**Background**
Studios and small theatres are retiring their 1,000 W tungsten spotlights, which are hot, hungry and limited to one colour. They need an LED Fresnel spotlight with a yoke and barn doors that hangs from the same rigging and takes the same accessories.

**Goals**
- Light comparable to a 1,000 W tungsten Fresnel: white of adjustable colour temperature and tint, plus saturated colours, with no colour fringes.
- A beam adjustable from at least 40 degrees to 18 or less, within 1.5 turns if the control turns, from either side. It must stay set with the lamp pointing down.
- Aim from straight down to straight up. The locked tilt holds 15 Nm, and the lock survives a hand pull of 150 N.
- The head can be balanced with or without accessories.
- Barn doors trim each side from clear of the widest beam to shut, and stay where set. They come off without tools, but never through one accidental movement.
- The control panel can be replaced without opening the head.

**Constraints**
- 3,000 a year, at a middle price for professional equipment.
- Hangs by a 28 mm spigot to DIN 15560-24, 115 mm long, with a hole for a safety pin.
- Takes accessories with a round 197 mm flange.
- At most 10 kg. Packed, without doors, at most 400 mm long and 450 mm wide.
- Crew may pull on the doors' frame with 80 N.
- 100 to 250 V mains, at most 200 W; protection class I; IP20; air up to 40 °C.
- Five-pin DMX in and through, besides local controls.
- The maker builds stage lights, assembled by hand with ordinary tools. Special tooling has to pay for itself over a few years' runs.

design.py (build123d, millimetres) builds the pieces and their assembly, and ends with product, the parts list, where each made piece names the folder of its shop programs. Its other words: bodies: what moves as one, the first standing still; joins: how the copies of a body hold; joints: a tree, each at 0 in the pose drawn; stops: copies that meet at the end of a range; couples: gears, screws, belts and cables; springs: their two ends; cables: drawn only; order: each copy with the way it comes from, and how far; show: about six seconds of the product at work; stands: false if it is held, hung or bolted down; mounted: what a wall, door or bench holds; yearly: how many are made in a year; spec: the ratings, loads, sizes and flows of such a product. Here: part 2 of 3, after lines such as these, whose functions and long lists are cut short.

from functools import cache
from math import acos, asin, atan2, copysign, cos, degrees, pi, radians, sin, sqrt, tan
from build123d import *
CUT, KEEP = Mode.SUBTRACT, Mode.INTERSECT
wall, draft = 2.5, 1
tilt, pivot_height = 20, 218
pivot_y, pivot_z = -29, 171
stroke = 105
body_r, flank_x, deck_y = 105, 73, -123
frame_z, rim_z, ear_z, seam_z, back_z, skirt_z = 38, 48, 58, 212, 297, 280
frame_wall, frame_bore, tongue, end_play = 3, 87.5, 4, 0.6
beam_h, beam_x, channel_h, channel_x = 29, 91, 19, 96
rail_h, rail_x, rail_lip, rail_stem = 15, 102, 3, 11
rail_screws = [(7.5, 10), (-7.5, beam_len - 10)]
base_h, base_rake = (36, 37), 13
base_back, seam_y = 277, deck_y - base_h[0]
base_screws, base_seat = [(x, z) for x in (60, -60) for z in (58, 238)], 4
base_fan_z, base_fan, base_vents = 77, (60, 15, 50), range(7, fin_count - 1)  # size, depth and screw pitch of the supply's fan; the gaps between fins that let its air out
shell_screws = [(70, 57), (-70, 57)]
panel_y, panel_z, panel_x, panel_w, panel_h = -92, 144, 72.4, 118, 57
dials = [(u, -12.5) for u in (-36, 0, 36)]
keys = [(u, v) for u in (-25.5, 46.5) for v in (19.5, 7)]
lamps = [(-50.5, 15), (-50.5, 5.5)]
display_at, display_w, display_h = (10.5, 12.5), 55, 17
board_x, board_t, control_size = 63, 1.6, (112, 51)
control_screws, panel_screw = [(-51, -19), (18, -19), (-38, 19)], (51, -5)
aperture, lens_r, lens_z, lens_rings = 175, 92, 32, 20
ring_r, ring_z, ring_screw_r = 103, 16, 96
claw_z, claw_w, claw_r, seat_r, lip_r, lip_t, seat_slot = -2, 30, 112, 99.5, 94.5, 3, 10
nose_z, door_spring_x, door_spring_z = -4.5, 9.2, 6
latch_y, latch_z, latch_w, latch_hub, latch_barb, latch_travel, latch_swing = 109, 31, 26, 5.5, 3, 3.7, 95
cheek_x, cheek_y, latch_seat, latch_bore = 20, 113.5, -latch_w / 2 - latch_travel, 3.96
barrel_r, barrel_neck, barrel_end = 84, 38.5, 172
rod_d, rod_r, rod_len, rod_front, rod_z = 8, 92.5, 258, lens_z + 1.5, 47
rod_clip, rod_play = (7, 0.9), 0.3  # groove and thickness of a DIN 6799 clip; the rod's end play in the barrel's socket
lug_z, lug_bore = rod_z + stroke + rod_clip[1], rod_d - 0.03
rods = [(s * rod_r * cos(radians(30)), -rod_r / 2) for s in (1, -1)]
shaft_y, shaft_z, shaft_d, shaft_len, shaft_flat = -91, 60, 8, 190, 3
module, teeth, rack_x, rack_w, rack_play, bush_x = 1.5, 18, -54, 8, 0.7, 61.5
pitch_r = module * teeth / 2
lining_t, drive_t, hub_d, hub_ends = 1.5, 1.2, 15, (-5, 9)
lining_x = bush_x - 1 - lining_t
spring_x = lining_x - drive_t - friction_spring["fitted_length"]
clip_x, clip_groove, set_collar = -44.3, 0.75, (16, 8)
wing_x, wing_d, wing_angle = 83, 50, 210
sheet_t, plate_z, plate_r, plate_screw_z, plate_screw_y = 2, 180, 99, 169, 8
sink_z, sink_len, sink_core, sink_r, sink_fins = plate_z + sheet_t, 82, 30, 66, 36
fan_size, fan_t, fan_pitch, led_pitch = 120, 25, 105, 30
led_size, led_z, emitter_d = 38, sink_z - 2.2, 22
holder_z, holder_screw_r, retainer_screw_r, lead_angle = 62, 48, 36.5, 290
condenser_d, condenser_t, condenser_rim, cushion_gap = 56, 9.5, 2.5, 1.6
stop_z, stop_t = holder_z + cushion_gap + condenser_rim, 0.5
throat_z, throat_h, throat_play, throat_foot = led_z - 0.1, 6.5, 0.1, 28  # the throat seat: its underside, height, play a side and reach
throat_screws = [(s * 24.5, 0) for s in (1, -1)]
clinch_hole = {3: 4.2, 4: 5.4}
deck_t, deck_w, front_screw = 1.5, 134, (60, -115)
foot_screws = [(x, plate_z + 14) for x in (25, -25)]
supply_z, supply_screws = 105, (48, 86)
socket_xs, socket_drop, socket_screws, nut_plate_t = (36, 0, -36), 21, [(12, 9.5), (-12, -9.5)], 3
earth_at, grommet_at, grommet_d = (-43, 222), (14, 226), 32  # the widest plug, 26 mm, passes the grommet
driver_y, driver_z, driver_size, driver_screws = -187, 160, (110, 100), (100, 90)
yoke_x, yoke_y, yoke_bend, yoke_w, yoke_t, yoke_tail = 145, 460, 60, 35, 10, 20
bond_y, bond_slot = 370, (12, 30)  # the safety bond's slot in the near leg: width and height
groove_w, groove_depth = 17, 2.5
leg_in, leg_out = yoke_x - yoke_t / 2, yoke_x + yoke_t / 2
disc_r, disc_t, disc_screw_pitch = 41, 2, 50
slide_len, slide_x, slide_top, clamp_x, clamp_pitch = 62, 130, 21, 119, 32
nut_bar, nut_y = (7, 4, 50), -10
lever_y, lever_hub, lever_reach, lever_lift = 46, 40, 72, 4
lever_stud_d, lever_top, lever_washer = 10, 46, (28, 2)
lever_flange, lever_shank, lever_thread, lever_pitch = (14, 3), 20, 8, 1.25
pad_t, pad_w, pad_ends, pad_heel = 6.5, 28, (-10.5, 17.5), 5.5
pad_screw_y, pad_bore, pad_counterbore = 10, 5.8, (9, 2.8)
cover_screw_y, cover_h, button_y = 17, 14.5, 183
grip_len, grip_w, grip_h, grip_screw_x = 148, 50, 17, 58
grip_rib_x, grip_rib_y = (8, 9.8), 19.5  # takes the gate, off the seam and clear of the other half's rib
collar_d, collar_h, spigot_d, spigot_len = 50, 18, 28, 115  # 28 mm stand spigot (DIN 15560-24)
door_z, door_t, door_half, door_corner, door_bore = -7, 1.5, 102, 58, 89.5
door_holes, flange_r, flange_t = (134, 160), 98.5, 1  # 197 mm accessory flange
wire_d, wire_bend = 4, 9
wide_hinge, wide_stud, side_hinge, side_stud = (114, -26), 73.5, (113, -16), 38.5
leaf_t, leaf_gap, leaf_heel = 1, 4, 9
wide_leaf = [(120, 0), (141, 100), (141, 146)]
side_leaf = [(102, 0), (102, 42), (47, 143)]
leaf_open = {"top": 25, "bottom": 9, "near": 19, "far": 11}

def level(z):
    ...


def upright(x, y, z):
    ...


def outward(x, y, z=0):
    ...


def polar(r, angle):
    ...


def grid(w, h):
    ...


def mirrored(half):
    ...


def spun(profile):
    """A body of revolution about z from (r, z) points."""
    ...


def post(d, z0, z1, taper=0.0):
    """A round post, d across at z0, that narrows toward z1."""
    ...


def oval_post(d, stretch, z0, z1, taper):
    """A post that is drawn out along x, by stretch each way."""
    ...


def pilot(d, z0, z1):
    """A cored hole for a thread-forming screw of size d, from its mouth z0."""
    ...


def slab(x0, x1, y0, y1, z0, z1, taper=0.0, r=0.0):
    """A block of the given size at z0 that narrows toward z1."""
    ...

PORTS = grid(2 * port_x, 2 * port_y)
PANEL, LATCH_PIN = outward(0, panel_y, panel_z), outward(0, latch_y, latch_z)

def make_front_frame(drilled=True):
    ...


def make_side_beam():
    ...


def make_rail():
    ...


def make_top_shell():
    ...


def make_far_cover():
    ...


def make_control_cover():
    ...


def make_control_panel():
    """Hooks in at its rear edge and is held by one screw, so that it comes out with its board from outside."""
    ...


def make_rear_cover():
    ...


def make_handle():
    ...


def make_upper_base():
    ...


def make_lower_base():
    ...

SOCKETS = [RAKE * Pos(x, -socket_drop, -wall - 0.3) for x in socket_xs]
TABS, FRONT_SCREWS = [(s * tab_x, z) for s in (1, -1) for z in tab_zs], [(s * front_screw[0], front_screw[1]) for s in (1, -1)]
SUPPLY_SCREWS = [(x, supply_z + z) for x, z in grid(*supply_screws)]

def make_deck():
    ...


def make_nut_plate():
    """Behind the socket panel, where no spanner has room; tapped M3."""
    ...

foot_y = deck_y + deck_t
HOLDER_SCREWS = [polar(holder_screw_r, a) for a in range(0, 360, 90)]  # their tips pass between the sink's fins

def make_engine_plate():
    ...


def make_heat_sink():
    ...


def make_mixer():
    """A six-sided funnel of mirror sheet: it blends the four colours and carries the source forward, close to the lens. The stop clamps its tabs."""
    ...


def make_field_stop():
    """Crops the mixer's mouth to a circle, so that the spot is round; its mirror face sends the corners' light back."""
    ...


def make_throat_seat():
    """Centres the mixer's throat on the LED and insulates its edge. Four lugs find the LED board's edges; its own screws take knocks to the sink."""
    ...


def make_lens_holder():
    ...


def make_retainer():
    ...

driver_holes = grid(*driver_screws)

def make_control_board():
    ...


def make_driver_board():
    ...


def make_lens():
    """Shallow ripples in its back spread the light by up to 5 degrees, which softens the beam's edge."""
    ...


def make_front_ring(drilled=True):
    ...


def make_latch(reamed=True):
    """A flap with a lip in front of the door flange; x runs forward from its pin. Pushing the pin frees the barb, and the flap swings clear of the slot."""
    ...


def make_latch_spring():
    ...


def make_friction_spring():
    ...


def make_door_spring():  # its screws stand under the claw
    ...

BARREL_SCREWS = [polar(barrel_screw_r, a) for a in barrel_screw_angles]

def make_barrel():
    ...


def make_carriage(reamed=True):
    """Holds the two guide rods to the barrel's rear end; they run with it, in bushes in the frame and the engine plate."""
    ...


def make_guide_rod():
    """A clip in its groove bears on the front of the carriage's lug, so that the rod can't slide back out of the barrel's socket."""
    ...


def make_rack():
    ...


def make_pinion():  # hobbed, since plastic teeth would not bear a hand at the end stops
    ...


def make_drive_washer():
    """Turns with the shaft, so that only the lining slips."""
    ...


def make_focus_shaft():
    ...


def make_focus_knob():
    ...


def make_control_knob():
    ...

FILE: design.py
# Yoke
def slide_outline():
    """Outline and voids of the slide: a C that hooks the rail, over a box that takes the pivot."""
    hook, gap, land = rail_x - rail_lip - 0.2, channel_h - 0.7, leg_in - disc_t
    play = {1: 0.6, -1: 0}  # the rail lies on the lower jaw, and the screws draw the upper one down
    arm = slide_top - 5.5
    jaw = lambda s: [(x, s * y) for x, y in ((103.8, gap), (channel_x + 0.3, gap), (channel_x + 0.3, rail_stem + 1), (hook, rail_stem + 1), (hook, rail_h + play[s]), (rail_x + 3, rail_h + play[s]))]
    tee = lambda s: [(clamp_x + s * x, y) for x, y in ((5.8, -15), (5.8, -7.5), (2.3, -7.5), (2.3, nut_y), (3.75, nut_y), (3.75, -15))]
    outline = [(108, slide_top), *jaw(1), (107, arm), (slide_x - 5.5, arm), (slide_x - 3, arm - 2.5), (slide_x - 3, -15), *tee(1), *tee(-1)[::-1],
               *jaw(-1)[::-1], (113, -22), (116, -25), (116, -39), (121.5, -54), (slide_x, -54), (slide_x, pivot_y - 14), (land, pivot_y - 12), (land, pivot_y + 12), (slide_x, pivot_y + 14),
               (slide_x, slide_top - 5), (slide_x - 1.3, slide_top - 1.5), (slide_x - 5, slide_top)]
    return outline, [[(119, -18.5), (127, -18.5), (127, -37), (119, -37)], [(119.5, -40), (127, -40), (127, -51), (123.5, -51)]]

def make_slide():
    outline, voids = slide_outline()
    with BuildPart() as slide:
        with BuildSketch():
            Polygon(*outline, align=None)
            for void in voids:
                Polygon(*void, align=None, mode=CUT)
        extrude(amount=slide_len / 2, both=True)
        with Locations([upright(clamp_x, slide_top, s * clamp_pitch / 2) for s in (1, -1)]):
            Hole(2.25, 7)
        with Locations(Plane.YZ.offset(leg_in - disc_t)), Locations((pivot_y, 0)):
            Hole(4, 14)
            with GridLocations(1, disc_screw_pitch, 1, 2):
                CounterSinkHole(2, 2.8, 14, 90)
    return slide.part


def make_nut_bar():
    with BuildPart() as bar:
        Box(*nut_bar)
        with Locations([upright(0, nut_bar[1] / 2, s * clamp_pitch / 2) for s in (1, -1)]):
            Hole(2)
    return bar.part


def disc_outline():
    with BuildSketch() as outline:
        Circle(disc_r)
        Circle(5.15, mode=CUT)
    return outline.sketch


def make_brake_disc():
    with BuildPart() as disc:
        add(disc_outline())
        extrude(amount=disc_t)
        with Locations((0, 0, disc_t)), GridLocations(disc_screw_pitch, 1, 2, 1):  # countersunk screws fix it to the slide without play
            CounterSinkHole(3.25, 4.6, counter_sink_angle=90)
    return disc.part


def yoke_section():
    """(outward, across): a flat bar with broken corners and a groove along its outer face."""
    t, w, g = yoke_t / 2, yoke_w / 2, groove_w / 2
    half = [(t - groove_depth, g), (t, g + 1), (t, w - 1.5), (t - 1.5, w), (1.5 - t, w), (-t, w - 1.5)]
    return half + [(x, -y) for x, y in half[::-1]]


leg_holes = [(s, *hole) for s in (1, -1) for hole in ((0, 10.05), (cover_screw_y, 4))] + [(1, lever_y, lever_thread + 1), (1, lever_y + pad_screw_y, 4), (-1, button_y, 4.5)]
crown_holes = [(0, 10.5), (grip_screw_x, 4.5), (-grip_screw_x, 4.5)]


def make_yoke():
    with BuildPart() as yoke:
        with BuildLine() as path:
            FilletPolyline((yoke_x, -yoke_tail), (yoke_x, yoke_y), (-yoke_x, yoke_y), (-yoke_x, -yoke_tail), radius=yoke_bend)
        with BuildSketch(Plane((yoke_x, -yoke_tail, 0), x_dir=(1, 0, 0), z_dir=(0, 1, 0))):
            Polygon(*yoke_section(), align=None)
        sweep(path=path.line)
        for s, y, d in leg_holes:
            add(outward(s * yoke_x, y) * post(d, -10, 10), mode=CUT)
        add(outward(yoke_x, bond_y) * Rot(0, 0, 90) * oval_post(bond_slot[0], (bond_slot[1] - bond_slot[0]) / 2, -10, 10, 0), mode=CUT)
        for x, d in crown_holes:
            add(upright(x, yoke_y, 0) * post(d, -10, 10), mode=CUT)
    return yoke.part


def make_brake_pad():
    """Its toe bears on the disc and its heel on the leg, where a shoulder screw keeps it square and lets it back off by 0.3."""
    with BuildPart() as pad:
        add(slab(-pad_w / 2, pad_w / 2, *pad_ends, -pad_t, 0))
        add(slab(-pad_w / 2, pad_w / 2, pad_heel, pad_ends[1], 0, disc_t))
        Hole(lever_thread / 2)
        with Locations(Pos(0, pad_screw_y, -pad_t) * Rot(180, 0, 0)):
            CounterBoreHole(pad_bore / 2, pad_counterbore[0] / 2, pad_counterbore[1])
    return pad.part


washer_bore = lever_thread + 0.5
washer_profile = [(washer_bore / 2, -groove_depth), (groove_w / 2 - 0.5, -groove_depth), (groove_w / 2 - 0.5, 0.2), (lever_washer[0] / 2, 0.2), (lever_washer[0] / 2, lever_washer[1]), (washer_bore / 2, lever_washer[1])]


def make_lever_washer():  # its boss carries the clamp's force to the floor of the leg's groove
    return spun(washer_profile)


def cover_dome(inset=0.0):
    with BuildPart() as dome:
        with BuildSketch(Plane.XZ):
            with BuildLine():
                rim, top = 42 - inset * 1.2, cover_h - inset
                Polyline((23, top), (0, top), (0, 0), (rim, 0), (rim - 0.2, 2.5))
                ThreePointArc((rim - 0.2, 2.5), (34 - inset * 0.4, 10.6 - inset), (23, top))
            make_face()
        revolve()
    return dome.part


cover_x = leg_in + 0.5


def cover_windows():
    """The slot for the leg, the scallop for the lever's washer, and the window in front."""
    with BuildPart() as eye:
        with BuildSketch():
            Circle(35)
            with Locations((25, 0)):
                Rectangle(20, 42, align=(Align.MIN, Align.CENTER), mode=KEEP)
        extrude(amount=20, taper=-draft)
    return slab(-yoke_w / 2 - 0.5, yoke_w / 2 + 0.5, 0, 50, 0, leg_out - cover_x + 0.1, 1.5), Pos(0, lever_y) * post(29, 0, 20, -draft), eye.part


def make_pivot_cover():
    seat = leg_out - groove_depth - cover_x
    with BuildPart() as cover:
        add(cover_dome())
        add([cover_dome(wall), *cover_windows()], mode=CUT)
        with Locations((0, cover_screw_y)):
            add(post(12, cover_h - 1, seat, draft))
            add([post(8.2, cover_h, seat + 4), post(4.4, seat, cover_h)], mode=CUT)
    return cover.part


def grip_body(inset=0.0):
    with BuildPart() as body:
        for x, w, h in ((-grip_len / 2, grip_w - 7, grip_h - 6), (0, grip_w, grip_h), (grip_len / 2, grip_w - 7, grip_h - 6)):
            with BuildSketch(Plane.YZ.offset(x)) as section:
                Trapezoid(w - 2 * inset, h - inset + 1, 84, align=(Align.CENTER, Align.MIN))
                fillet(section.vertices().group_by(Axis.Y)[-1], h * 0.7 - inset)
        loft()
        add(slab(inset - grip_len / 2 + 0.2, grip_len / 2 - inset - 0.2, -40, 40, 0, grip_h - inset, 6), mode=KEEP)
    return body.part


def grip_notch():
    return slab(-90, 90, -yoke_w / 2 - 0.3, yoke_w / 2 + 0.3, 0, yoke_t / 2 + 0.1, draft)


def grip_half():
    with BuildPart() as grip:
        add(grip_body())
        add(grip_body(wall), mode=CUT)
        add(grip_notch(), mode=CUT)
        add(slab(*grip_rib_x, grip_rib_y, grip_w / 2, 0, grip_h, 0.6) & grip_body(1))
    return grip.part


def make_upper_grip():
    with BuildPart() as grip:
        add(grip_half())
        add(post(30.6, 10, 20), mode=CUT)
        with GridLocations(2 * grip_screw_x, 1, 2, 1):
            add(post(8, grip_h - 4.5, yoke_t / 2 - groove_depth, draft))
            add(pilot(3.5, 2, grip_h - 5), mode=CUT)
    return grip.part


def make_lower_grip():
    with BuildPart() as grip:
        add(grip_half())
        add(post(26, 10, 20), mode=CUT)
        with GridLocations(2 * grip_screw_x, 1, 2, 1):
            add(post(12, grip_h - 4.5, yoke_t / 2, draft))
            add([post(7.4, yoke_t / 2 + 3, 20, -1), post(4, 0, 10)], mode=CUT)
    return grip.part


neck = grip_h - yoke_t / 2 + 0.2
collar_boss = groove_depth - 0.5  # clear of the groove's floor
collar_profile = [(5.25, -collar_boss), (groove_w / 2 - 0.5, -collar_boss), (groove_w / 2 - 0.5, 0), (14.5, 0), (15, 0.5), (15, neck), (collar_d / 2 - 0.5, neck), (collar_d / 2, neck + 0.5), (collar_d / 2, neck + collar_h - 0.5), (collar_d / 2 - 0.5, neck + collar_h), (5.25, neck + collar_h)]
spigot_r, spigot_pin, spigot_thread = spigot_d / 2, spigot_len - 9, 22
spigot_profile = [(spigot_r - 0.5, 0), (spigot_r, 0.5), (spigot_r, 34), (11, 37), (11, 51), (spigot_r, 54), (spigot_r, spigot_len - 2), (spigot_r - 2, spigot_len)]


def make_collar():  # it seats on the crown's two ridges, and its boss centres it in the groove
    return spun(collar_profile)


def make_spigot():
    with BuildPart() as spigot:
        add(spun([(0, spigot_thread + 7.5), (4.25, spigot_thread + 5), (4.25, spigot_thread), (5, spigot_thread), (5, 0), *spigot_profile, (0, spigot_len)]))
        with Locations((0, 0, spigot_pin)):
            Cylinder(3.25, 40, rotation=(90, 0, 0), mode=CUT)
    return spigot.part


def make_cord_button():
    with BuildPart() as button:
        add(spun([(1.7, 0), (4.2, 0), (4.4, 12), (12, 12), (11.95, 13.5), (8, 15), (0, 15.5), (0, 12.5), (1.58, 12.5)]))
    return button.part


# Barn doors
def door_outline():
    with BuildSketch() as outline:
        Polygon(*mirrored([(door_corner, door_half), (door_half, door_corner), (door_half, -door_corner), (door_corner, -door_half)]), align=None)
        fillet(outline.vertices(), 3)
        Circle(door_bore, mode=CUT)
        with GridLocations(*door_holes, 2, 2):
            Circle(4.5, mode=CUT)
    return outline.sketch


def make_door_frame():
    with BuildPart() as frame:
        add(door_outline())
        extrude(amount=door_t)
    return frame.part


def flange_line(r0, r1):
    front, back = door_z + door_t + flange_t / 2, claw_z + lip_t + flange_t / 2
    return [(r0, front), (92.3, front), (92.6, back), (r1, back)]


def make_door_flange():
    with BuildPart() as flange:
        with BuildSketch(Plane.XZ):
            with BuildLine():
                FilletPolyline(*flange_line(door_bore - 1.5, flange_r), radius=2 * flange_t)
            trace(line_width=flange_t)
        revolve()
    return flange.part


def wire_points(hand):
    """From the side leaf's hinge, along the frame's corner, to the wide leaf's hinge."""
    (sx, sz), (wy, wz), z = side_hinge, wide_hinge, door_z - wire_d / 2
    return [(hand * x, y, z) for x, y, z in ((sx, 27, sz), (sx, 49, sz), (100, 57, z), (60, 97, z), (60, wy, wz), (89, wy, wz))]


def hinge_wire(hand):
    with BuildPart() as wire:
        with BuildLine() as path:
            FilletPolyline(*wire_points(hand), radius=wire_bend)
        with BuildSketch(Plane(wire_points(hand)[0], z_dir=(0, 1, 0))):
            Circle(wire_d / 2)
        sweep(path=path.line)
    return wire.part


def make_left_wire():
    return hinge_wire(1)


def make_right_wire():
    return hinge_wire(-1)


def leaf_outline(half, stud):
    with BuildSketch() as outline:
        Polygon(*mirrored([(x, y - leaf_heel) for x, y in half]), align=None)
        fillet(outline.vertices().group_by(Axis.Y)[0], 8)
        fillet([v for v in outline.vertices() if v.Y > 20], 3)
        with GridLocations(2 * stud, 1, 2, 1):
            Circle(2.65, mode=CUT)
    return outline.sketch


def leaf(half, stud):
    with BuildPart() as blade:
        add(leaf_outline(half, stud))
        extrude(amount=leaf_t)
    return blade.part


def make_wide_leaf():
    return leaf(wide_leaf, wide_stud)


def make_side_leaf():
    return leaf(side_leaf, side_stud)


stud_head, stud_tip = (-5, leaf_gap - 0.5), 12.5


def make_hinge_stud():
    """An eye on the wire; its nut draws the wire against a washer on the leaf."""
    with BuildPart() as stud:
        add(spun([(0, stud_head[0]), (4.2, stud_head[0]), (5, stud_head[0] + 0.8), (5, stud_head[1]), (2.24, stud_head[1]), (2.24, stud_head[1] + 0.8), (2.5, stud_head[1] + 0.8), (2.5, stud_tip), (0, stud_tip)]))
        Cylinder(wire_d / 2 + 0.05, 12, rotation=(0, 90, 0), mode=CUT)
    return stud.part


# Bought parts
def screw(d, length, head_d, head_h, round_off=0.4):
    with BuildPart() as part:
        add(post(head_d, 0, head_h))
        fillet(part.edges().group_by(Axis.Z)[-1], round_off)
        add(post(d, 0, -length))
        with BuildSketch(level(head_h)):
            RegularPolygon(0.4 * d, 6)
        extrude(amount=-head_h / 2, mode=CUT)
    return part.part


def tapping(d, length):
    return screw(d, length, 1.9 * d, 0.83 * d, 0.4 * d)


def washer(bore, d, t):
    return spun([(bore / 2, 0), (d / 2, 0), (d / 2, t), (bore / 2, t)])


def nut(d, flats, h):
    with BuildPart() as part:
        with BuildSketch():
            RegularPolygon(flats / 2, 6, major_radius=False)
            Circle(d / 2, mode=CUT)
        extrude(amount=h)
    return part.part


def pan(d, length):
    return screw(d, length, *{3: (5.6, 2.4), 4: (8, 3.1)}[d], 0.4 * d)


def clinch(d):
    r, (body, h) = clinch_hole[d] / 2, {3: (6.3, 1.5), 4: (7.9, 2)}[d]
    return spun([(d / 2, -0.9), (r, -0.9), (r, 0), (body / 2, 0), (body / 2, h), (d / 2, h)])


def e_clip(groove, t):
    """Open toward -x."""
    return washer(groove, 2 * groove, t) - slab(-groove - 1, -1, -0.43 * groove, 0.43 * groove, -1, 1)


def make_lever():
    """The handle of a clamp lever: lifted against the button, it comes off the stud's serration and is set to any angle."""
    with BuildPart() as lever:
        with BuildSketch(Plane.YZ):
            with BuildLine():
                Polyline((9, lever_hub), (-12, lever_hub), (-12, 21), (10, 21))
                ThreePointArc((10, 21), (40, 38), (lever_reach + 8, 47))
                Line((lever_reach + 8, 47), (lever_reach + 8, 56))
                ThreePointArc((lever_reach + 8, 56), (40, 52), (9, lever_hub))
            make_face()
        extrude(amount=15, both=True)
        with BuildSketch(level(21)):
            with BuildLine():
                ThreePointArc((-9.5, 0), (0, -9.5), (9.5, 0))
                Line((9.5, 0), (7, lever_reach))
                ThreePointArc((7, lever_reach), (0, lever_reach + 7), (-7, lever_reach))
                Line((-7, lever_reach), (-9.5, 0))
            make_face()
        extrude(amount=40, taper=1.5, mode=KEEP)
        fillet([e for e in lever.edges() if e.center().Y > 12 and abs(e.center().X) > 5 and e.length > 40], 2)
        add(post(19, 21, 0.5, 0.8))
        add([post(lever_flange[0] + 0.1, 0, lever_flange[1]), post(lever_stud_d + 0.1, 0, lever_top)], mode=CUT)
    return lever.part


def make_lever_stud():
    tip, m, r, (d, t) = -lever_shank, lever_thread / 2, lever_stud_d / 2, lever_flange
    return spun([(0, tip), (m - 0.7, tip), (m, tip + 0.7), (m, 0), (d / 2, 0), (d / 2, t), (r, t), (r, lever_top - 0.5), (r - 0.5, lever_top), (0, lever_top)])


def make_set_collar():
    d, length = set_collar
    return washer(shaft_d + 0.04, d, length) - upright(0, 0, length / 2) * post(4, 0, d)


def make_clip_bush():
    bore, seat = rod_d / 2 + 0.04, rod_d / 2 + 0.5
    return spun([(bore, -0.8), (6, -0.8), (6, 0), (seat, 0), (seat, sheet_t), (seat + 0.4, sheet_t), (seat, sheet_t + 0.8), (bore, sheet_t + 0.8)]) - slab(-0.6, 0.6, 0, 7, -1, 4)


def make_fan(size, t, pitch):
    hub, tip = 0.18 * size, size / 2 - 2
    with BuildPart() as fan:
        add(slab(-size / 2, size / 2, -size / 2, size / 2, 0, t, 0, size / 20))
        add(washer(2 * hub, 2 * tip, t - 3), mode=CUT)
        with BuildSketch(level(t)):
            Circle(tip)
            Circle(hub, mode=CUT)
            Rectangle(size, size / 24, rotation=45, mode=CUT)
            Rectangle(size, size / 24, rotation=-45, mode=CUT)
        extrude(amount=-3, mode=CUT)
        with PolarLocations((hub + tip) / 2 - 2, 7), Locations((0, 0, (t - 3) / 2)):
            Box(tip - hub, size / 6, 1.5, rotation=(40, 0, 0))
        with GridLocations(pitch, pitch, 2, 2):
            Hole(2.15)
    return fan.part


def led_plate(t):
    with BuildPart() as plate:
        add(slab(-led_size / 2, led_size / 2, -led_size / 2, led_size / 2, 0, t, 0, 2))
        with GridLocations(led_pitch, led_pitch, 2, 2):
            Hole(1.7)
    return plate.part

def make_condenser():
    with BuildPart() as lens:
        with BuildSketch(Plane.XZ):
            with BuildLine():
                Polyline((0, condenser_t), (0, 0), (condenser_d / 2, 0), (condenser_d / 2, condenser_rim), (26, condenser_rim))
                TangentArc((0, condenser_t), (26, condenser_rim), tangent=(1, 0))
            make_face()
        revolve()
    return lens.part

def make_supply():
    with BuildPart() as supply:
        add([slab(-31, 31, -52, 52, 0, -40), slab(-27, 27, -61, -52, -22, -34)])
        with GridLocations(*supply_screws, 2, 2):
            Hole(1.5, 6)
    return supply.part


def make_socket():
    with BuildPart() as socket:
        add([slab(-15.5, 15.5, -13, 13, 0, 2, 0, 3), post(23.6, 0, -24)])
        add(post(19, 2, -12), mode=CUT)
        with Locations(socket_screws):
            Hole(1.65)
    return socket.part


def make_grommet():
    r = grommet_d / 2
    return spun([(r - 1.5, -1.5), (r + 2, -1.5), (r + 2, 0), (r, 0), (r, deck_t), (r + 2, deck_t), (r + 2, deck_t + 1.5), (r - 1.5, deck_t + 1.5)])


def make_display():
    return slab(-30, 30, -11, 11, 0, 6.5) + slab(-display_w / 2, display_w / 2, -display_h / 2, display_h / 2, 6.5, 9, 0, 0.5)


def make_pot_body():
    return slab(-5, 5, -5.5, 5.5, 0, 6.5) - post(6.1, 2, 7)


def make_pot_shaft():
    with BuildPart() as shaft:
        add(post(6, 2, 10))
        with BuildSketch(level(10)):
            Polygon(*[polar(3 - 0.3 * (k % 2), 10 * k) for k in range(36)], align=None)
            Rectangle(1, 8, mode=CUT)
        extrude(amount=9.5)
    return shaft.part


# Where things stand
YOKE = Pos(0, 0, pivot_height) * Plane((0, 0, 0), x_dir=(-1, 0, 0), z_dir=(0, 1, 0)).location
HEAD = YOKE * Rot(-tilt, 0, 0) * Pos(0, -pivot_y, -pivot_z)
SIDES = [Location(), Rot(0, 180, 0)]
FLANKS = [HEAD * Rot(0, 0, a) for a in (0, 180)]
CRADLES = [HEAD * Pos(0, 0, pivot_z) * side for side in SIDES]
SHAFT = HEAD * outward(0, shaft_y, shaft_z) * Rot(0, 0, wing_angle)
CONTROLS, DRIVER, CROWN = HEAD * PANEL, HEAD * upright(0, driver_y, driver_z), YOKE * upright(0, yoke_y, 0)
FLIP = Rot(180, 0, 0)
ROD_CLIPS = [HEAD * Pos(x, y, lug_z - rod_clip[1]) * Rot(0, 0, degrees(atan2(-y, -x))) for x, y in rods]  # open toward the housing's wall
HINGES = {name: HEAD * Rot(0, 0, turn) * Pos(0, *hinge) * Rot(leaf_open[name] - 90, 0, 0)
          for name, turn, hinge in (("top", 0, wide_hinge), ("bottom", 180, wide_hinge), ("near", -90, side_hinge), ("far", 90, side_hinge))}
STUDS = [HINGES[name] * Pos(s * x, 0) for name, x in zip(HINGES, (wide_stud, wide_stud, side_stud, side_stud)) for s in (1, -1)]


if __name__ == "__main__":
    beam, rail, slide, disc, cover = make_side_beam(), make_rail(), make_slide(), make_brake_disc(), make_pivot_cover()
    left_wire, right_wire, wide, side, stud = make_left_wire(), make_right_wire(), make_wide_leaf(), make_side_leaf(), make_hinge_stud()
    wing, knob, socket, pot, spindle = make_focus_knob(), make_control_knob(), make_socket(), make_pot_body(), make_pot_shaft()
    short, small, medium, large = tapping(2.9, 8), tapping(2.9, 13), tapping(3.5, 19), tapping(4.2, 13)
    sheet_screw, flat_screw = tapping(3.5, 9.5), lambda length: spun([(0, 0), (4.5, 0), (2, -2.5), (2, -length), (0, -length)])
    base_floor = HEAD * upright(0, seam_y - base_h[1], base_fan_z)
    lever_at = YOKE * outward(leg_out + lever_washer[1], lever_y)
    assembly = Compound(children=[
        CROWN * Pos(0, 0, yoke_t / 2 + neck + collar_h) * make_spigot(),  # Spigot-1
        CROWN * Pos(0, 0, yoke_t / 2) * make_collar(),  # Collar-1
        YOKE * make_yoke(),  # Yoke-1
        CROWN * make_upper_grip(),  # Upper grip-1
        CROWN * FLIP * make_lower_grip(),  # Lower grip-1
        CROWN * FLIP * Pos(0, 0, yoke_t / 2) * washer(10.7, 21, 2.5),  # Spigot washer-1
        CROWN * FLIP * Pos(0, 0, yoke_t / 2 + 2.5) * screw(10, 60, 16, 10),  # Spigot bolt-1
        *[CROWN * FLIP * Pos(s * grip_screw_x, 0, yoke_t / 2 + 3) * medium for s in (1, -1)],  # Grip screw
        *[YOKE * s * outward(cover_x, 0) * cover for s in SIDES],  # Pivot cover
        *[YOKE * s * outward(leg_out - groove_depth + 4, cover_screw_y) * screw(4, 10, 7.6, 2.2, 1.8) for s in SIDES],  # Cover screw
        YOKE * SIDES[1] * outward(leg_out - groove_depth, button_y) * make_cord_button(),  # Cord button-1
        YOKE * outward(-leg_in, button_y) * tapping(4.2, 19),  # Button screw-1
        YOKE * SIDES[1] * Pos(leg_out + 10, button_y - 33) * Rot(90, 0, 0) * slab(-6.5, 6.5, -4, 4, -5, 5, 0, 3.5),  # Cord ferrule-1
        YOKE * outward(leg_in - disc_t, lever_y) * make_brake_pad(),  # Brake pad-1
        YOKE * outward(leg_in, lever_y + pad_screw_y) * FLIP * (post(4, 0, -6) + Pos(0, 0, 6) * screw(5.5, 6, 8.5, 2.4)),  # Pad screw-1
        YOKE * outward(leg_out, lever_y) * make_lever_washer(),  # Lever washer-1
        lever_at * make_lever(),  # Lever-1
        lever_at * make_lever_stud(),  # Lever stud-1
        *[c * slide for c in CRADLES],  # Slide
        *[c * outward(leg_in - disc_t, pivot_y) * disc for c in CRADLES],  # Brake disc
        *[c * outward(leg_in - 0.1, pivot_y, s * disc_screw_pitch / 2) * flat_screw(12) for c in CRADLES for s in (1, -1)],  # Disc screw
        *[c * outward(leg_in - disc_t, pivot_y) * (post(8, 0, -11) + Pos(0, 0, 10) * screw(10, 10, 16, 3.8)) for c in CRADLES],  # Pivot screw
        *[c * upright(clamp_x, slide_top, s * clamp_pitch / 2) * screw(4, 35, 7, 4) for c in CRADLES for s in (1, -1)],  # Clamp screw
        *[c * Pos(clamp_x, nut_y - nut_bar[1] / 2) * make_nut_bar() for c in CRADLES],  # Nut bar
        HEAD * make_front_frame(),  # Front frame-1
        *[f * Pos(0, 0, ear_z) * beam for f in FLANKS],  # Side beam
        *[f * Pos(0, 0, ear_z) * rail for f in FLANKS],  # Rail
        *[f * outward(rail_x, y, ear_z + z) * screw(4, 12, 7.6, 2.2, 1.8) for f in FLANKS for y, z in rail_screws],  # Rail screw
        *[HEAD * Pos(*p, ear_z - 4) * FLIP * medium for p in PORTS],  # Frame screw
        HEAD * make_top_shell(),  # Top shell-1
        *[HEAD * Pos(*p, sink_z + 2) * sheet_screw for p in shell_screws],  # Shell screw
        HEAD * make_control_cover(),  # Control cover-1
        CONTROLS * make_control_panel(),  # Control panel-1
        CONTROLS * Pos(*panel_screw, panel_x) * tapping(2.9, 19),  # Panel screw-1
        HEAD * make_far_cover(),  # Far cover-1
        HEAD * make_rear_cover(),  # Rear cover-1
        HEAD * Pos(0, 0, back_z) * make_handle(),  # Handle-1
        *[HEAD * Pos(*p, back_z + 4) * medium for p in PORTS],  # Handle screw
        HEAD * make_upper_base(),  # Upper base-1
        HEAD * make_lower_base(),  # Lower base-1
        base_floor * Pos(0, 0, wall) * make_fan(*base_fan),  # Supply fan-1
        *[base_floor * Pos(*p) * FLIP * spun([(0, 0), (3.6, 0), (2.4, -1.2), (2.4, -10), (0, -10)]) for p in grid(base_fan[2], base_fan[2])],  # Floor screw
        *[HEAD * upright(x, seam_y - base_seat, z) * FLIP * pan(4, 45) for x, z in base_screws],  # Base screw
        *[HEAD * upright(x, foot_y, z) * clinch(4) for x, z in base_screws],  # Base nut
        HEAD * make_deck(),  # Deck-1
        *[HEAD * Pos(*p, frame_z - 0.5) * FLIP * screw(4, 8, 7.6, 2.2, 1.8) for p in FRONT_SCREWS],  # Deck screw
        *[HEAD * Pos(*p, frame_z - 0.5) * washer(4.3, 8, 0.5) for p in FRONT_SCREWS],  # Deck washer
        *[HEAD * Pos(*p, frame_z + frame_wall + deck_t) * clinch(4) for p in FRONT_SCREWS],  # Deck nut
        *[HEAD * upright(x, foot_y + wall, z) * pan(3, 6) for x, z in TABS],  # Tab screw
        *[HEAD * upright(x, deck_y, z) * FLIP * clinch(3) for x, z in TABS],  # Tab nut
        HEAD * upright(0, deck_y, supply_z) * make_supply(),  # Power supply-1
        *[HEAD * upright(x, foot_y, z) * pan(3, 6) for x, z in SUPPLY_SCREWS],  # Supply screw
        HEAD * upright(grommet_at[0], deck_y, grommet_at[1]) * make_grommet(),  # Grommet-1
        HEAD * SOCKETS[0] * socket,  # Mains inlet-1
        HEAD * SOCKETS[1] * socket,  # DMX input-1
        HEAD * SOCKETS[2] * socket,  # DMX output-1
        *[HEAD * s * Pos(*p, 2) * pan(3, 8) for s in SOCKETS for p in socket_screws],  # Socket screw
        HEAD * SOCKETS[1] * Pos(0, 0, -deck_t - nut_plate_t) * make_nut_plate(),  # Nut plate-1
        HEAD * upright(earth_at[0], foot_y, earth_at[1]) * screw(4, 8, 7.6, 2.2, 1.8),  # Earth screw-1
        HEAD * upright(earth_at[0], deck_y, earth_at[1]) * FLIP * washer(4.3, 8, 0.8),  # Earth tag-1
        HEAD * upright(earth_at[0], deck_y - 0.8, earth_at[1]) * FLIP * nut(4, 7, 3.2),  # Earth nut-1
        DRIVER * make_driver_board(),  # Driver board-1
        *[DRIVER * Pos(*p, board_t) * short for p in driver_holes],  # Driver screw
        CONTROLS * Pos(0, 0, board_x - board_t) * make_control_board(),  # Control board-1
        *[CONTROLS * Pos(*p, board_x - board_t) * FLIP * short for p in control_screws],  # Control screw
        CONTROLS * Pos(*display_at, board_x) * make_display(),  # Display-1
        *[CONTROLS * Pos(*p, board_x) * (slab(-3, 3, -3, 3, 0, 3.5) + post(5, 3.5, 10.5)) for p in keys],  # Key
        *[CONTROLS * Pos(*p, board_x) * (post(4.5, 0, 6) + post(3, 6, 10.5)) for p in lamps],  # Status lamp
        *[CONTROLS * Pos(*p, board_x) * pot for p in dials],  # Potentiometer
        *[CONTROLS * Pos(*p, board_x) * spindle for p in dials],  # Potentiometer shaft
        CONTROLS * Pos(*dials[0], panel_x + 0.8) * knob,  # Blue knob-1
        *[CONTROLS * Pos(*p, panel_x + 0.8) * knob for p in dials[1:]],  # Dark knob
        HEAD * make_engine_plate(),  # Engine plate-1
        *[f * outward(channel_x - 0.1, s * plate_screw_y, plate_screw_z) * flat_screw(10) for f in FLANKS for s in (1, -1)],  # Plate screw
        *[f * outward(beam_x - sheet_t, s * plate_screw_y, plate_screw_z) * FLIP * clinch(4) for f in FLANKS for s in (1, -1)],  # Plate nut
        *[HEAD * upright(x, deck_y, z) * FLIP * pan(4, 6) for x, z in foot_screws],  # Foot screw
        *[HEAD * upright(x, foot_y + sheet_t, z) * clinch(4) for x, z in foot_screws],  # Foot nut
        HEAD * Pos(0, 0, sink_z) * make_heat_sink(),  # Heat sink-1
        *[HEAD * Pos(*p, plate_z) * FLIP * large for p in grid(fan_pitch, fan_pitch)],  # Sink screw
        HEAD * Pos(0, 0, sink_z + sink_len) * make_fan(fan_size, fan_t, fan_pitch),  # Fan-1
        *[HEAD * Pos(*p, sink_z + sink_len + fan_t) * tapping(4.2, 38) for p in grid(fan_pitch, fan_pitch)],  # Fan screw
        HEAD * Pos(0, 0, sink_z) * FLIP * led_plate(0.2),  # Thermal pad-1
        HEAD * Pos(0, 0, sink_z - 0.2) * FLIP * (led_plate(2) + post(emitter_d, 2, 4)),  # LED module-1
        *[HEAD * Pos(*p, led_z) * FLIP * pan(3, 8) for p in grid(led_pitch, led_pitch)],  # LED screw
        HEAD * make_throat_seat(),  # Throat seat-1
        *[HEAD * Pos(*p, throat_z) * FLIP * pan(3, 8) for p in throat_screws],  # Seat screw
        HEAD * make_mixer(),  # Mixer-1
        HEAD * make_lens_holder(),  # Lens holder-1
        *[HEAD * Pos(*p, plate_z - 3) * FLIP * sheet_screw for p in HOLDER_SCREWS],  # Holder screw
        HEAD * Pos(0, 0, holder_z + cushion_gap / 2) * Torus(27, 1),  # Cushion ring-1
        HEAD * Pos(0, 0, stop_z) * make_field_stop(),  # Field stop-1
        HEAD * Pos(0, 0, stop_z) * FLIP * make_condenser(),  # Condenser-1
        HEAD * Pos(0, 0, holder_z - sheet_t) * make_retainer(),  # Retainer-1
        *[HEAD * Pos(*polar(retainer_screw_r, a), holder_z - sheet_t) * FLIP * small for a in (90, 210, 330)],  # Mixer screw
        *[HEAD * Pos(*p, rod_front) * make_guide_rod() for p in rods],  # Guide rod
        *[c * e_clip(*rod_clip) for c in ROD_CLIPS],  # Rod clip
        *[HEAD * Pos(*p, frame_z + 0.5) * washer(rod_d + 0.06, 10.04, 8) for p in rods],  # Rod bush
        *[HEAD * Pos(*p, plate_z) * make_clip_bush() for p in rods],  # Clip bush
        *[SHAFT * s * Pos(0, 0, bush_x) * spun([(4.03, -1), (7.5, -1), (7.5, 0), (5.02, 0), (5.02, 6.5), (4.03, 6.5)]) for s in (Location(), FLIP)],  # Bush
        SHAFT * make_focus_shaft(),  # Focus shaft-1
        SHAFT * Pos(0, 0, rack_x) * make_pinion(),  # Pinion-1
        SHAFT * Pos(0, 0, clip_x - 0.7) * e_clip(6, 0.7),  # Circlip-1
        SHAFT * Pos(0, 0, spring_x - set_collar[1]) * make_set_collar(),  # Set collar-1
        SHAFT * upright(0, shaft_flat + 5, spring_x - set_collar[1] / 2) * post(4, 0, -5),  # Collar screw-1
        SHAFT * Pos(0, 0, spring_x) * make_friction_spring(),  # Friction spring-1
        SHAFT * Pos(0, 0, lining_x - drive_t) * make_drive_washer(),  # Drive washer-1
        *[SHAFT * s * Pos(0, 0, lining_x) * washer(8.4, 16, lining_t) for s in SIDES],  # Friction washer
        *[SHAFT * s * Pos(0, 0, wing_x) * wing for s in SIDES],  # Focus knob
        HEAD * make_barrel(),  # Barrel-1
        HEAD * make_carriage(),  # Carriage-1
        HEAD * make_rack(),  # Rack-1
        *[HEAD * Pos(*p, barrel_end + 3) * small for p in BARREL_SCREWS],  # Carriage screw
        HEAD * make_lens(),  # Fresnel lens-1
        HEAD * make_front_ring(),  # Front ring-1
        *[HEAD * Pos(*polar(ring_screw_r, a), lens_z + 3) * small for a in range(45, 360, 90)],  # Ring screw
        HEAD * LATCH_PIN * make_latch(),  # Latch-1
        HEAD * LATCH_PIN * Pos(0, 0, latch_seat) * make_latch_spring(),  # Latch spring-1
        HEAD * LATCH_PIN * Pos(0, 0, -cheek_x - 0.3) * post(4, 0, 45),  # Latch pin-1
        HEAD * make_door_spring(),  # Door spring-1
        *[HEAD * upright(s * door_spring_x, -claw_r - 0.6, door_spring_z) * FLIP * pan(3, 8) for s in (1, -1)],  # Spring screw
        *[HEAD * upright(s * door_spring_x, 2.47 - claw_r, door_spring_z) * Rot(0, 0, 90) * nut(3, 5.5, 4) for s in (1, -1)],  # Spring nut
        HEAD * Pos(0, 0, door_z) * make_door_frame(),  # Door frame-1
        HEAD * make_door_flange(),  # Door flange-1
        *[f * left_wire for f in FLANKS],  # Left wire
        *[f * right_wire for f in FLANKS],  # Right wire
        *[HINGES[name] * Pos(0, 0, leaf_gap) * wide for name in ("top", "bottom")],  # Wide leaf
        *[HINGES[name] * Pos(0, 0, leaf_gap) * side for name in ("near", "far")],  # Side leaf
        *[s * stud for s in STUDS],  # Hinge stud
        *[s * Pos(0, 0, wire_d / 2) * washer(10.5, 20, 2) for s in STUDS],  # Hinge washer
        *[s * Pos(0, 0, leaf_gap + leaf_t) * spun([(2.6, 0.15), (7.5, 0), (7.5, 0.5), (2.6, 0.65)]) for s in STUDS],  # Hinge spring
        *[s * Pos(0, 0, leaf_gap + leaf_t + 0.65) * nut(5, 8, 6.2) for s in STUDS],  # Hinge nut
    ])


def at(place, *point):
    return [round(v, 3) for v in (place * Pos(*point)).position]


def way(place, *direction):
    return [round(v, 5) for v in (place * Pos(*direction)).position - place.position]


def copies(name, *numbers):
    """copies("Pin", 3) is Pin-1 to Pin-3; copies("Pin", 3, 4) is Pin-3 and Pin-4."""
    return [f"{name}-{n}" for n in (numbers if len(numbers) > 1 else range(1, numbers[0] + 1))]


def put(names, place=None, direction=None, travel=40, **more):
    step = {"put": [names] if isinstance(names, str) else names, **more}
    return {**step, "from": way(place, *direction), "travel": travel} if place else step


def made(material, finish, **more):
    return {"material": material, "finish": finish, **more}


def bought(name, finish="blackened steel", **more):
    return {"bought": name, "finish": finish, **more}


def cable(d, finish, body, place, *points):
    """points: (x, y, z, direction) in the frame of place."""
    return {"d": d, "finish": finish, "through": [[body, at(place, *p[:3]), way(place, *p[3])] for p in points]}


NEAR, FAR, UP, DOWN, BACK, FRONT = (1, 0, 0), (-1, 0, 0), (0, 1, 0), (0, -1, 0), (0, 0, 1), (0, 0, -1)
SHELL = made("PC-ABS V0", "#c6c9cb plastic")
NYLON = made("PA6-GF30", "#242527 plastic")
BLACK_STEEL = made("steel DC01", "#2b2d30 paint")
WIRE = made("structural steel S355", "#2b2d30 paint")
LEAF = made("aluminium 5052-H32", "#2b2f34 paint")

PIECES = {
    "Spigot": made("free-cutting steel 11SMnPb30", "zinc steel", threads=[{"male": False, "d": 10, "pitch": 1.5, "from": [0, 0, 0], "to": [0, 0, spigot_thread]}]),
    "Collar": made("aluminium 6061-T6", "aluminium"),
    "Yoke": made("aluminium 6063-T6", "#242527 paint"),
    "Upper grip": NYLON, "Lower grip": NYLON, "Pivot cover": NYLON, "Cord button": NYLON,
    "Lever washer": made("free-cutting steel 11SMnPb30", "blackened steel"),
    "Brake pad": made("steel C45", "brass", threads=[{"male": False, "d": lever_thread, "pitch": lever_pitch, "from": [0, 0, 0], "to": [0, 0, -pad_t]}]),
    "Slide": made("aluminium 6061-T6", "aluminium"),
    "Nut bar": made("mild steel S235", "zinc steel"), "Nut plate": made("mild steel S235", "zinc steel"),
    "Brake disc": made("stainless steel 304", "blackened steel"),
    "Front frame": made("aluminium A380", "#1496dc paint"),
    "Side beam": made("aluminium 6063-T6", "#1496dc paint"),
    "Rail": made("aluminium 6063-T6", "aluminium"),
    "Top shell": SHELL, "Control cover": SHELL, "Control panel": SHELL, "Far cover": SHELL, "Rear cover": SHELL, "Upper base": SHELL, "Lower base": SHELL,
    "Handle": made("PA6-GF30", "#1496dc plastic"),
    "Deck": made("galvanised steel DX51D", "zinc steel"),
    "Driver board": made("FR4", "green plastic"), "Control board": made("FR4", "green plastic"),
    "Blue knob": made("ABS", "#1496dc plastic", folder="control_knob"), "Dark knob": made("ABS", "#242527 plastic", folder="control_knob"),
    "Engine plate": made("aluminium 5052-H32", "aluminium"), "Retainer": made("aluminium 5052-H32", "aluminium"),
    "Heat sink": made("aluminium 6063-T6", "aluminium"),
    "Mixer": made("aluminium 1050-H14", "aluminium"), "Field stop": made("aluminium 1050-H14", "aluminium"),  # lighting sheet with a 95% mirror face
    "Throat seat": made("PBT-GF30 V0", "white plastic"),
    "Lens holder": made("PBT-GF30 V0", "#242527 plastic"),
    "Focus shaft": made("stainless steel 303", "stainless steel"),
    "Guide rod": made("hardened shaft steel", "chrome"),  # cut from ground, chromed shafting, 8 h6
    "Pinion": made("brass C360", "brass"), "Rack": made("acetal (POM)", "black plastic"), "Drive washer": made("stainless steel 304", "stainless steel"),
    "Barrel": made("PBT-GF30 V0", "#242527 plastic"), "Carriage": made("PBT-GF30 V0", "#242527 plastic"),
    "Focus knob": NYLON, "Front ring": NYLON, "Latch": NYLON,
    "Fresnel lens": made("PC", "clear"),
    "Latch spring": made("stainless steel 304", "stainless steel"),
    "Friction spring": made("spring steel", "steel"),
    "Door spring": made("spring steel", "blackened steel", flexible=True),
    "Door frame": BLACK_STEEL, "Door flange": BLACK_STEEL, "Left wire": WIRE, "Right wire": WIRE, "Wide leaf": LEAF, "Side leaf": LEAF,
    "Hinge stud": made("cold-heading steel C10C", "blackened steel", threads=[{"male": True, "d": 5, "pitch": 0.8, "from": [0, 0, stud_tip], "to": [0, 0, stud_head[1] + 1]}]),
}
POT = "rotary potentiometer 9 mm, 10 k, slit shaft 6 mm with 18 splines"
LEVER = f"adjustable clamp lever 80 mm with push button, stud M{lever_thread} x {lever_shank}, class 5.8"
BOUGHT = {
    **{name: bought(size) for size, names in {
        "TAPPING 2.9x8": ("Driver screw", "Control screw"), "TAPPING 2.9x13": ("Carriage screw", "Ring screw", "Mixer screw"), "TAPPING 2.9x19": ("Panel screw",),
        "TAPPING 3.5x9.5": ("Shell screw", "Holder screw"), "TAPPING 3.5x19": ("Grip screw", "Frame screw", "Handle screw"),
        "TAPPING 4.2x13": ("Sink screw",), "TAPPING 4.2x19": ("Button screw",), "TAPPING 4.2x38": ("Fan screw",),
        "ISO7045 M3x6": ("Supply screw", "Tab screw"), "ISO7045 M3x8": ("LED screw", "Seat screw", "Socket screw"), "ISO7045 M4x6": ("Foot screw",), "ISO7045 M4x45": ("Base screw",),
        "ISO7380 M4x8": ("Deck screw",), "ISO10642 M4x10": ("Plate screw",), "ISO10642 M4x12": ("Disc screw",), "ISO4762 M4x35": ("Clamp screw",), "ISO4762 M10x60": ("Spigot bolt",),
        "ISO4032 M4": ("Earth nut",), "ISO10511 M3": ("Spring nut",), "ISO7040 M5": ("Hinge nut",),
        "CLINCH M3": ("Tab nut",), "CLINCH M4": ("Plate nut", "Foot nut", "Base nut", "Deck nut"),
        "ISO7089 M10": ("Hinge washer",), "DIN6799 6": ("Circlip",), "DIN6799 7": ("Rod clip",), "ISO2338 4x45": ("Latch pin",), "ISO4026 M4x5": ("Collar screw",)}.items() for name in names},
    **{name: bought(size, "zinc steel") for name, size in (("Cover screw", "ISO7380 M4x10"), ("Earth screw", "ISO7380 M4x8"), ("Rail screw", "ISO7380 M4x12"), ("Spring screw", "ISO7045 M3x8"))},
    "Pivot screw": bought("shoulder screw DIN 923 M8 x 10", material="steel", threads=[{"male": True, "d": 8, "pitch": 1.25, "from": [0, 0, 0], "to": [0, 0, -11]}]),
    "Pad screw": bought("shoulder screw DIN 923 M4 x 6", material="steel", threads=[{"male": True, "d": 4, "pitch": 0.7, "from": [0, 0, 0], "to": [0, 0, -6]}]),
    "Floor screw": bought("countersunk self-tapping fan screw 4.8 x 10", material="steel", threads=[{"male": True, "d": 4.8, "pitch": -1.6, "from": [0, 0, -1.2], "to": [0, 0, -10]}]),
    "Lever": bought(LEVER, "#242527 plastic", material="PA6-GF30", grams=25),
    "Lever stud": bought(LEVER, "zinc steel", material="steel", threads=[{"male": True, "d": lever_thread, "pitch": lever_pitch, "from": [0, 0, -lever_shank], "to": [0, 0, 0]}]),
    "Set collar": bought("shaft collar DIN 705 A8", "zinc steel", material="steel",
                         threads=[{"male": False, "d": 4, "pitch": 0.7, "from": [0, set_collar[0] / 2, set_collar[1] / 2], "to": [0, shaft_d / 2, set_collar[1] / 2]}]),
    "Hinge spring": bought("disc spring DIN 2093 15 x 5.2 x 0.5, 1.0 high, pressed to 0.65 (280 N)", material="spring steel"),
    "Spigot washer": bought("wedge-lock washer pair 10.7 x 21 x 2.5", "zinc steel", material="steel"),
    "Deck washer": bought("serrated lock washer DIN 6798 A4.3", material="steel"),  # bites through the frame's coat and earths it
    "Friction washer": bought("vulcanised fibre washer 8.4 x 16 x 1.5", "#8a3b2a plastic", material="vulcanised fibre"),
    "Cushion ring": bought("ORING 52x2", "#b5482f rubber", material="silicone"),
    "Earth tag": bought("toothed ring terminal M4", "brass", material="brass"),
    "Grommet": bought("rubber grommet for a 32 mm hole", "black rubber", material="rubber"),
    "Cord ferrule": bought("cord ferrule for 5 mm cord", "aluminium", material="aluminium"),
    "Rod bush": bought("wrapped bronze bush 8 x 10 x 8, PTFE lined", "bronze", material="phosphor bronze"),
    "Clip bush": bought("slit polymer clip bearing 8 x 9 for 2 mm sheet", "black plastic", material="acetal (POM)", flexible=True),
    "Bush": bought("flanged wrapped bronze bush 8 x 10 x 7.5, dry", "bronze", material="phosphor bronze"),
    "Condenser": bought("plano-convex condenser lens 56 mm, f 100, flat face frosted as a 15 degree diffuser", "clear", material="glass"),
    "LED module": bought("RGBW LED module 4 x 33 V 1 A, 132 W, with thermistor", "white plastic", material="aluminium", grams=12),
    "Thermal pad": bought("graphite thermal pad 38 x 38 x 0.2", "grey plastic", material="graphite", grams=1),
    "Fan": bought("fan 120 x 25, 12 V 2 W", "black plastic", material="PBT", grams=150),
    "Supply fan": bought("fan 60 x 15, 12 V 1 W, 20 CFM", "black plastic", material="PBT", grams=35),
    "Power supply": bought("enclosed power supply 100-250 V to 48 V 200 W at 10 CFM, fused, with 12 V fan output", "aluminium", material="aluminium", grams=330,
                           threads=[{"male": False, "d": 3, "pitch": 0.5, "from": [*p, 0], "to": [*p, -6]} for p in grid(*supply_screws)]),
    "Mains inlet": bought("locking mains inlet 250 V 16 A, D size", "#1450b4 plastic", material="PA6", grams=20),
    "DMX input": bought("XLR 5-pin panel plug, D size", "black plastic", material="PA6", grams=20),
    "DMX output": bought("XLR 5-pin panel socket, D size", "black plastic", material="PA6", grams=20),
    "Display": bought("LCD module 60 x 22, I2C, 5 V", "#8c9490 plastic", material="glass", grams=15),
    "Key": bought("tact switch 6 x 6 with round cap", "black plastic", material="PA6", grams=1),
    "Status lamp": bought("indicator LED 3 mm on spacer, 2 V 10 mA", "white plastic", material="PC", grams=1),
    "Potentiometer": bought(POT, "green plastic", material="PA6", grams=3),
    "Potentiometer shaft": bought(POT, "black plastic", material="PA6", grams=1),
}

LEAVES = {"top": ("Wide leaf-1", 1, 2), "bottom": ("Wide leaf-2", 3, 4), "near": ("Side leaf-1", 5, 6), "far": ("Side leaf-2", 7, 8)}
LEAF_RANGE = {"top": (-113, 24.5), "bottom": (-99, 40.5), "near": (-114, 48), "far": (-106, 56)}
FOLDED = {"near": -90 - leaf_open["near"], "far": -88 - leaf_open["far"]}
WIRES = copies("Left wire", 2) + copies("Right wire", 2)
STUD_WIRES = ["Left wire-1", "Right wire-1", "Left wire-2", "Right wire-2", "Right wire-2", "Left wire-1", "Right wire-1", "Left wire-2"]
KNOBS = {"dimmer": "Blue knob-1", "colour": "Dark knob-1", "tint": "Dark knob-2"}
LATCH = ["Latch-1", "Latch pin-1"]
BODIES = {
    "yoke": ["Spigot-1", "Yoke-1"],
    "lever": ["Lever stud-1", "Lever washer-1"],  # the washer lies loose on the stud and need not turn with it
    "lever handle": ["Lever-1"],
    "cradle": [c for name, n in (("Slide", 2), ("Brake disc", 2), ("Disc screw", 4), ("Pivot screw", 2), ("Clamp screw", 4), ("Nut bar", 2)) for c in copies(name, n)],
    "head": [c for name, n in (
        ("Front frame", 1), ("Side beam", 2), ("Rail", 2), ("Rail screw", 4), ("Frame screw", 4), ("Top shell", 1), ("Control cover", 1), ("Far cover", 1), ("Rear cover", 1), ("Handle", 1),
        ("Handle screw", 4), ("Upper base", 1), ("Lower base", 1), ("Base screw", 4), ("Base nut", 4), ("Deck", 1), ("Deck screw", 2), ("Deck washer", 2), ("Deck nut", 2), ("Tab screw", 4), ("Tab nut", 4),
        ("Power supply", 1), ("Supply screw", 4), ("Grommet", 1), ("Mains inlet", 1), ("Supply fan", 1), ("Floor screw", 4), ("Shell screw", 2), ("Control panel", 1), ("Panel screw", 1),
        ("DMX input", 1), ("DMX output", 1), ("Socket screw", 6), ("Nut plate", 1), ("Earth screw", 1), ("Earth tag", 1), ("Earth nut", 1), ("Driver board", 1), ("Driver screw", 4), ("Control board", 1),
        ("Control screw", 3), ("Display", 1), ("Key", 4), ("Status lamp", 2), ("Potentiometer", 3), ("Engine plate", 1), ("Plate screw", 4), ("Plate nut", 4), ("Foot screw", 2), ("Foot nut", 2), ("Heat sink", 1),
        ("Sink screw", 4), ("Fan", 1), ("Fan screw", 4), ("Thermal pad", 1), ("LED module", 1), ("LED screw", 4), ("Mixer", 1), ("Condenser", 1), ("Retainer", 1), ("Mixer screw", 3),
        ("Throat seat", 1), ("Seat screw", 2), ("Field stop", 1), ("Lens holder", 1), ("Holder screw", 4), ("Cushion ring", 1), ("Rod bush", 2), ("Clip bush", 2), ("Bush", 2), ("Friction washer", 2))
        for c in copies(name, n)],
    "focus drive": ["Focus shaft-1", "Pinion-1", "Set collar-1", "Collar screw-1", "Friction spring-1", "Drive washer-1", "Circlip-1", *copies("Focus knob", 2)],
    "barrel": ["Barrel-1", "Carriage-1", "Rack-1", "Fresnel lens-1", "Front ring-1", "Latch spring-1", "Door spring-1",
               *copies("Guide rod", 2), *copies("Rod clip", 2), *copies("Carriage screw", 4), *copies("Ring screw", 4), *copies("Spring screw", 2), *copies("Spring nut", 2)],
    "latch": LATCH,
    "doors": ["Door frame-1", "Door flange-1", *WIRES],
    **{f"{name} leaf": [blade, *(c for part in ("stud", "washer", "spring", "nut") for c in copies(f"Hinge {part}", *n))] for name, (blade, *n) in LEAVES.items()},
    **{f"{name} knob": [knob, f"Potentiometer shaft-{n}"] for n, (name, knob) in enumerate(KNOBS.items(), 1)},
}
balance = (pivot_z - slide_len / 2 - ear_z, pivot_z + slide_len / 2 - (back_z - wall))
focus_turn = round(degrees(stroke / pitch_r), 1)
JOINTS = [
    {"name": "brake", "type": "screw", "on": "yoke", "moves": "lever", "at": at(YOKE, leg_out, lever_y, 0), "axis": way(YOKE, *NEAR), "pitch": lever_pitch, "range": [0, 6 * 360], "comes_out": True},
    {"name": "reset", "type": "turn-slide", "on": "lever", "moves": "lever handle", "at": at(YOKE, leg_out, lever_y, 0), "axis": way(YOKE, *NEAR), "range": {"slide": [0, lever_lift], "turn": [-180, 180]},
     "after": {"reset.slide": lever_lift}, "holds_by": ["Lever-1", "Lever stud-1"]},
    {"name": "tilt", "type": "hinge", "on": "yoke", "moves": "cradle", "at": at(YOKE, 0, 0, 0), "axis": way(YOKE, *FAR), "range": [-90 - tilt, 90 - tilt],
     "after": {"brake": 90, "balance": 45, "doors": 90, **FOLDED, **{name: LEAF_RANGE[name][0] for name in ("bottom", "top")}}, "holds_by": ["Brake pad-1", "Brake disc-1"]},
    # Both slides are slackened and set alike, each by its two clamp screws
    {"name": "balance", "type": "slide", "on": "cradle", "moves": "head", "at": at(HEAD, 0, 0, pivot_z), "axis": way(HEAD, *BACK), "range": [balance[1], balance[0]], "holds_by": ["Slide-1", "Rail-1"]},
    {"name": "focus", "type": "hinge", "on": "head", "moves": "focus drive", "at": at(SHAFT, 0, 0, 0), "axis": way(HEAD, *FAR), "range": [0, focus_turn], "holds_by": ["Drive washer-1", "Friction washer-1"]},
    {"name": "zoom", "type": "slide", "on": "head", "moves": "barrel", "at": at(HEAD, 0, rods[0][1], (frame_z + sink_z) / 2), "axis": way(HEAD, *FRONT), "range": [0, stroke]},
    {"name": "latch", "type": "turn-slide", "on": "barrel", "moves": "latch", "at": at(HEAD, 0, latch_y, latch_z), "axis": way(HEAD, *FAR),
     "range": {"slide": [0, latch_travel], "turn": [-latch_swing, 0]}, "after": {"latch.slide": latch_travel - 0.2}, "holds_by": ["Latch-1", "Front ring-1"]},
    {"name": "doors", "type": "hinge", "on": "barrel", "moves": "doors", "at": at(HEAD, 0, 0, 0), "axis": way(HEAD, *FRONT), "holds_by": ["Door spring-1", "Door frame-1"]},
    *[{"name": name, "type": "hinge", "on": "doors", "moves": f"{name} leaf", "at": at(HINGES[name], 0, 0, 0), "axis": way(HINGES[name], *NEAR), "range": LEAF_RANGE[name],
       "after": {} if name in FOLDED else FOLDED, "holds_by": [f"Hinge washer-{n}", STUD_WIRES[n - 1]]} for name, (_, n, _) in LEAVES.items()],
    *[{"name": name, "type": "hinge", "on": "head", "moves": f"{name} knob", "at": at(CONTROLS, *p, panel_x), "axis": way(HEAD, *FAR), "range": [-150, 150],
       "holds_by": [f"Potentiometer-{n}", f"Potentiometer shaft-{n}"]} for n, (name, p) in enumerate(zip(KNOBS, dials), 1)],
]


def each_side(name, count, travel=40, inward=False):
    """The copies on the near side, then those on the far side."""
    half = count // 2
    return [put([f"{name}-{k * half + n + 1}" for n in range(half)], HEAD, (FAR, NEAR)[k] if inward else (NEAR, FAR)[k], travel) for k in (0, 1)]


def hang(name):
    blade, *numbers = LEAVES[name]
    hinge, outer = HINGES[name], name in ("top", "bottom")
    return [*[put(f"Hinge stud-{n}", hinge, NEAR if (n % 2 == 1) == outer else FAR, 22) for n in numbers], put(copies("Hinge washer", *numbers), hinge, BACK, 15),
            put(blade, hinge, BACK, 15), put(copies("Hinge spring", *numbers), hinge, BACK, 15), put(copies("Hinge nut", *numbers), hinge, BACK, 15)]


ORDER = [
    put("Front frame-1"), put(copies("Rod bush", 2), HEAD, BACK), *each_side("Bush", 2, 10, inward=True),
    put(copies("Side beam", 2), HEAD, BACK), put(copies("Frame screw", 4), HEAD, FRONT),
    {"group": "lens barrel", "steps": [
        put("Front ring-1"), put("Door spring-1", HEAD, FRONT), put(copies("Spring nut", 2), HEAD, BACK), put(copies("Spring screw", 2), HEAD, DOWN),
        put("Fresnel lens-1", HEAD, BACK), put("Barrel-1", HEAD, BACK), put(copies("Ring screw", 4), HEAD, BACK)]},
    put("@lens barrel", HEAD, FRONT, 170), put("Rack-1", HEAD, BACK, 180),
    {"group": "carriage", "steps": [put("Carriage-1"), put(copies("Guide rod", 2), HEAD, BACK, 150), *[put(f"Rod clip-{n}", c, NEAR, 14) for n, c in enumerate(ROD_CLIPS, 1)]]},
    put("@carriage", HEAD, BACK, 270), put(copies("Carriage screw", 4), HEAD, BACK),
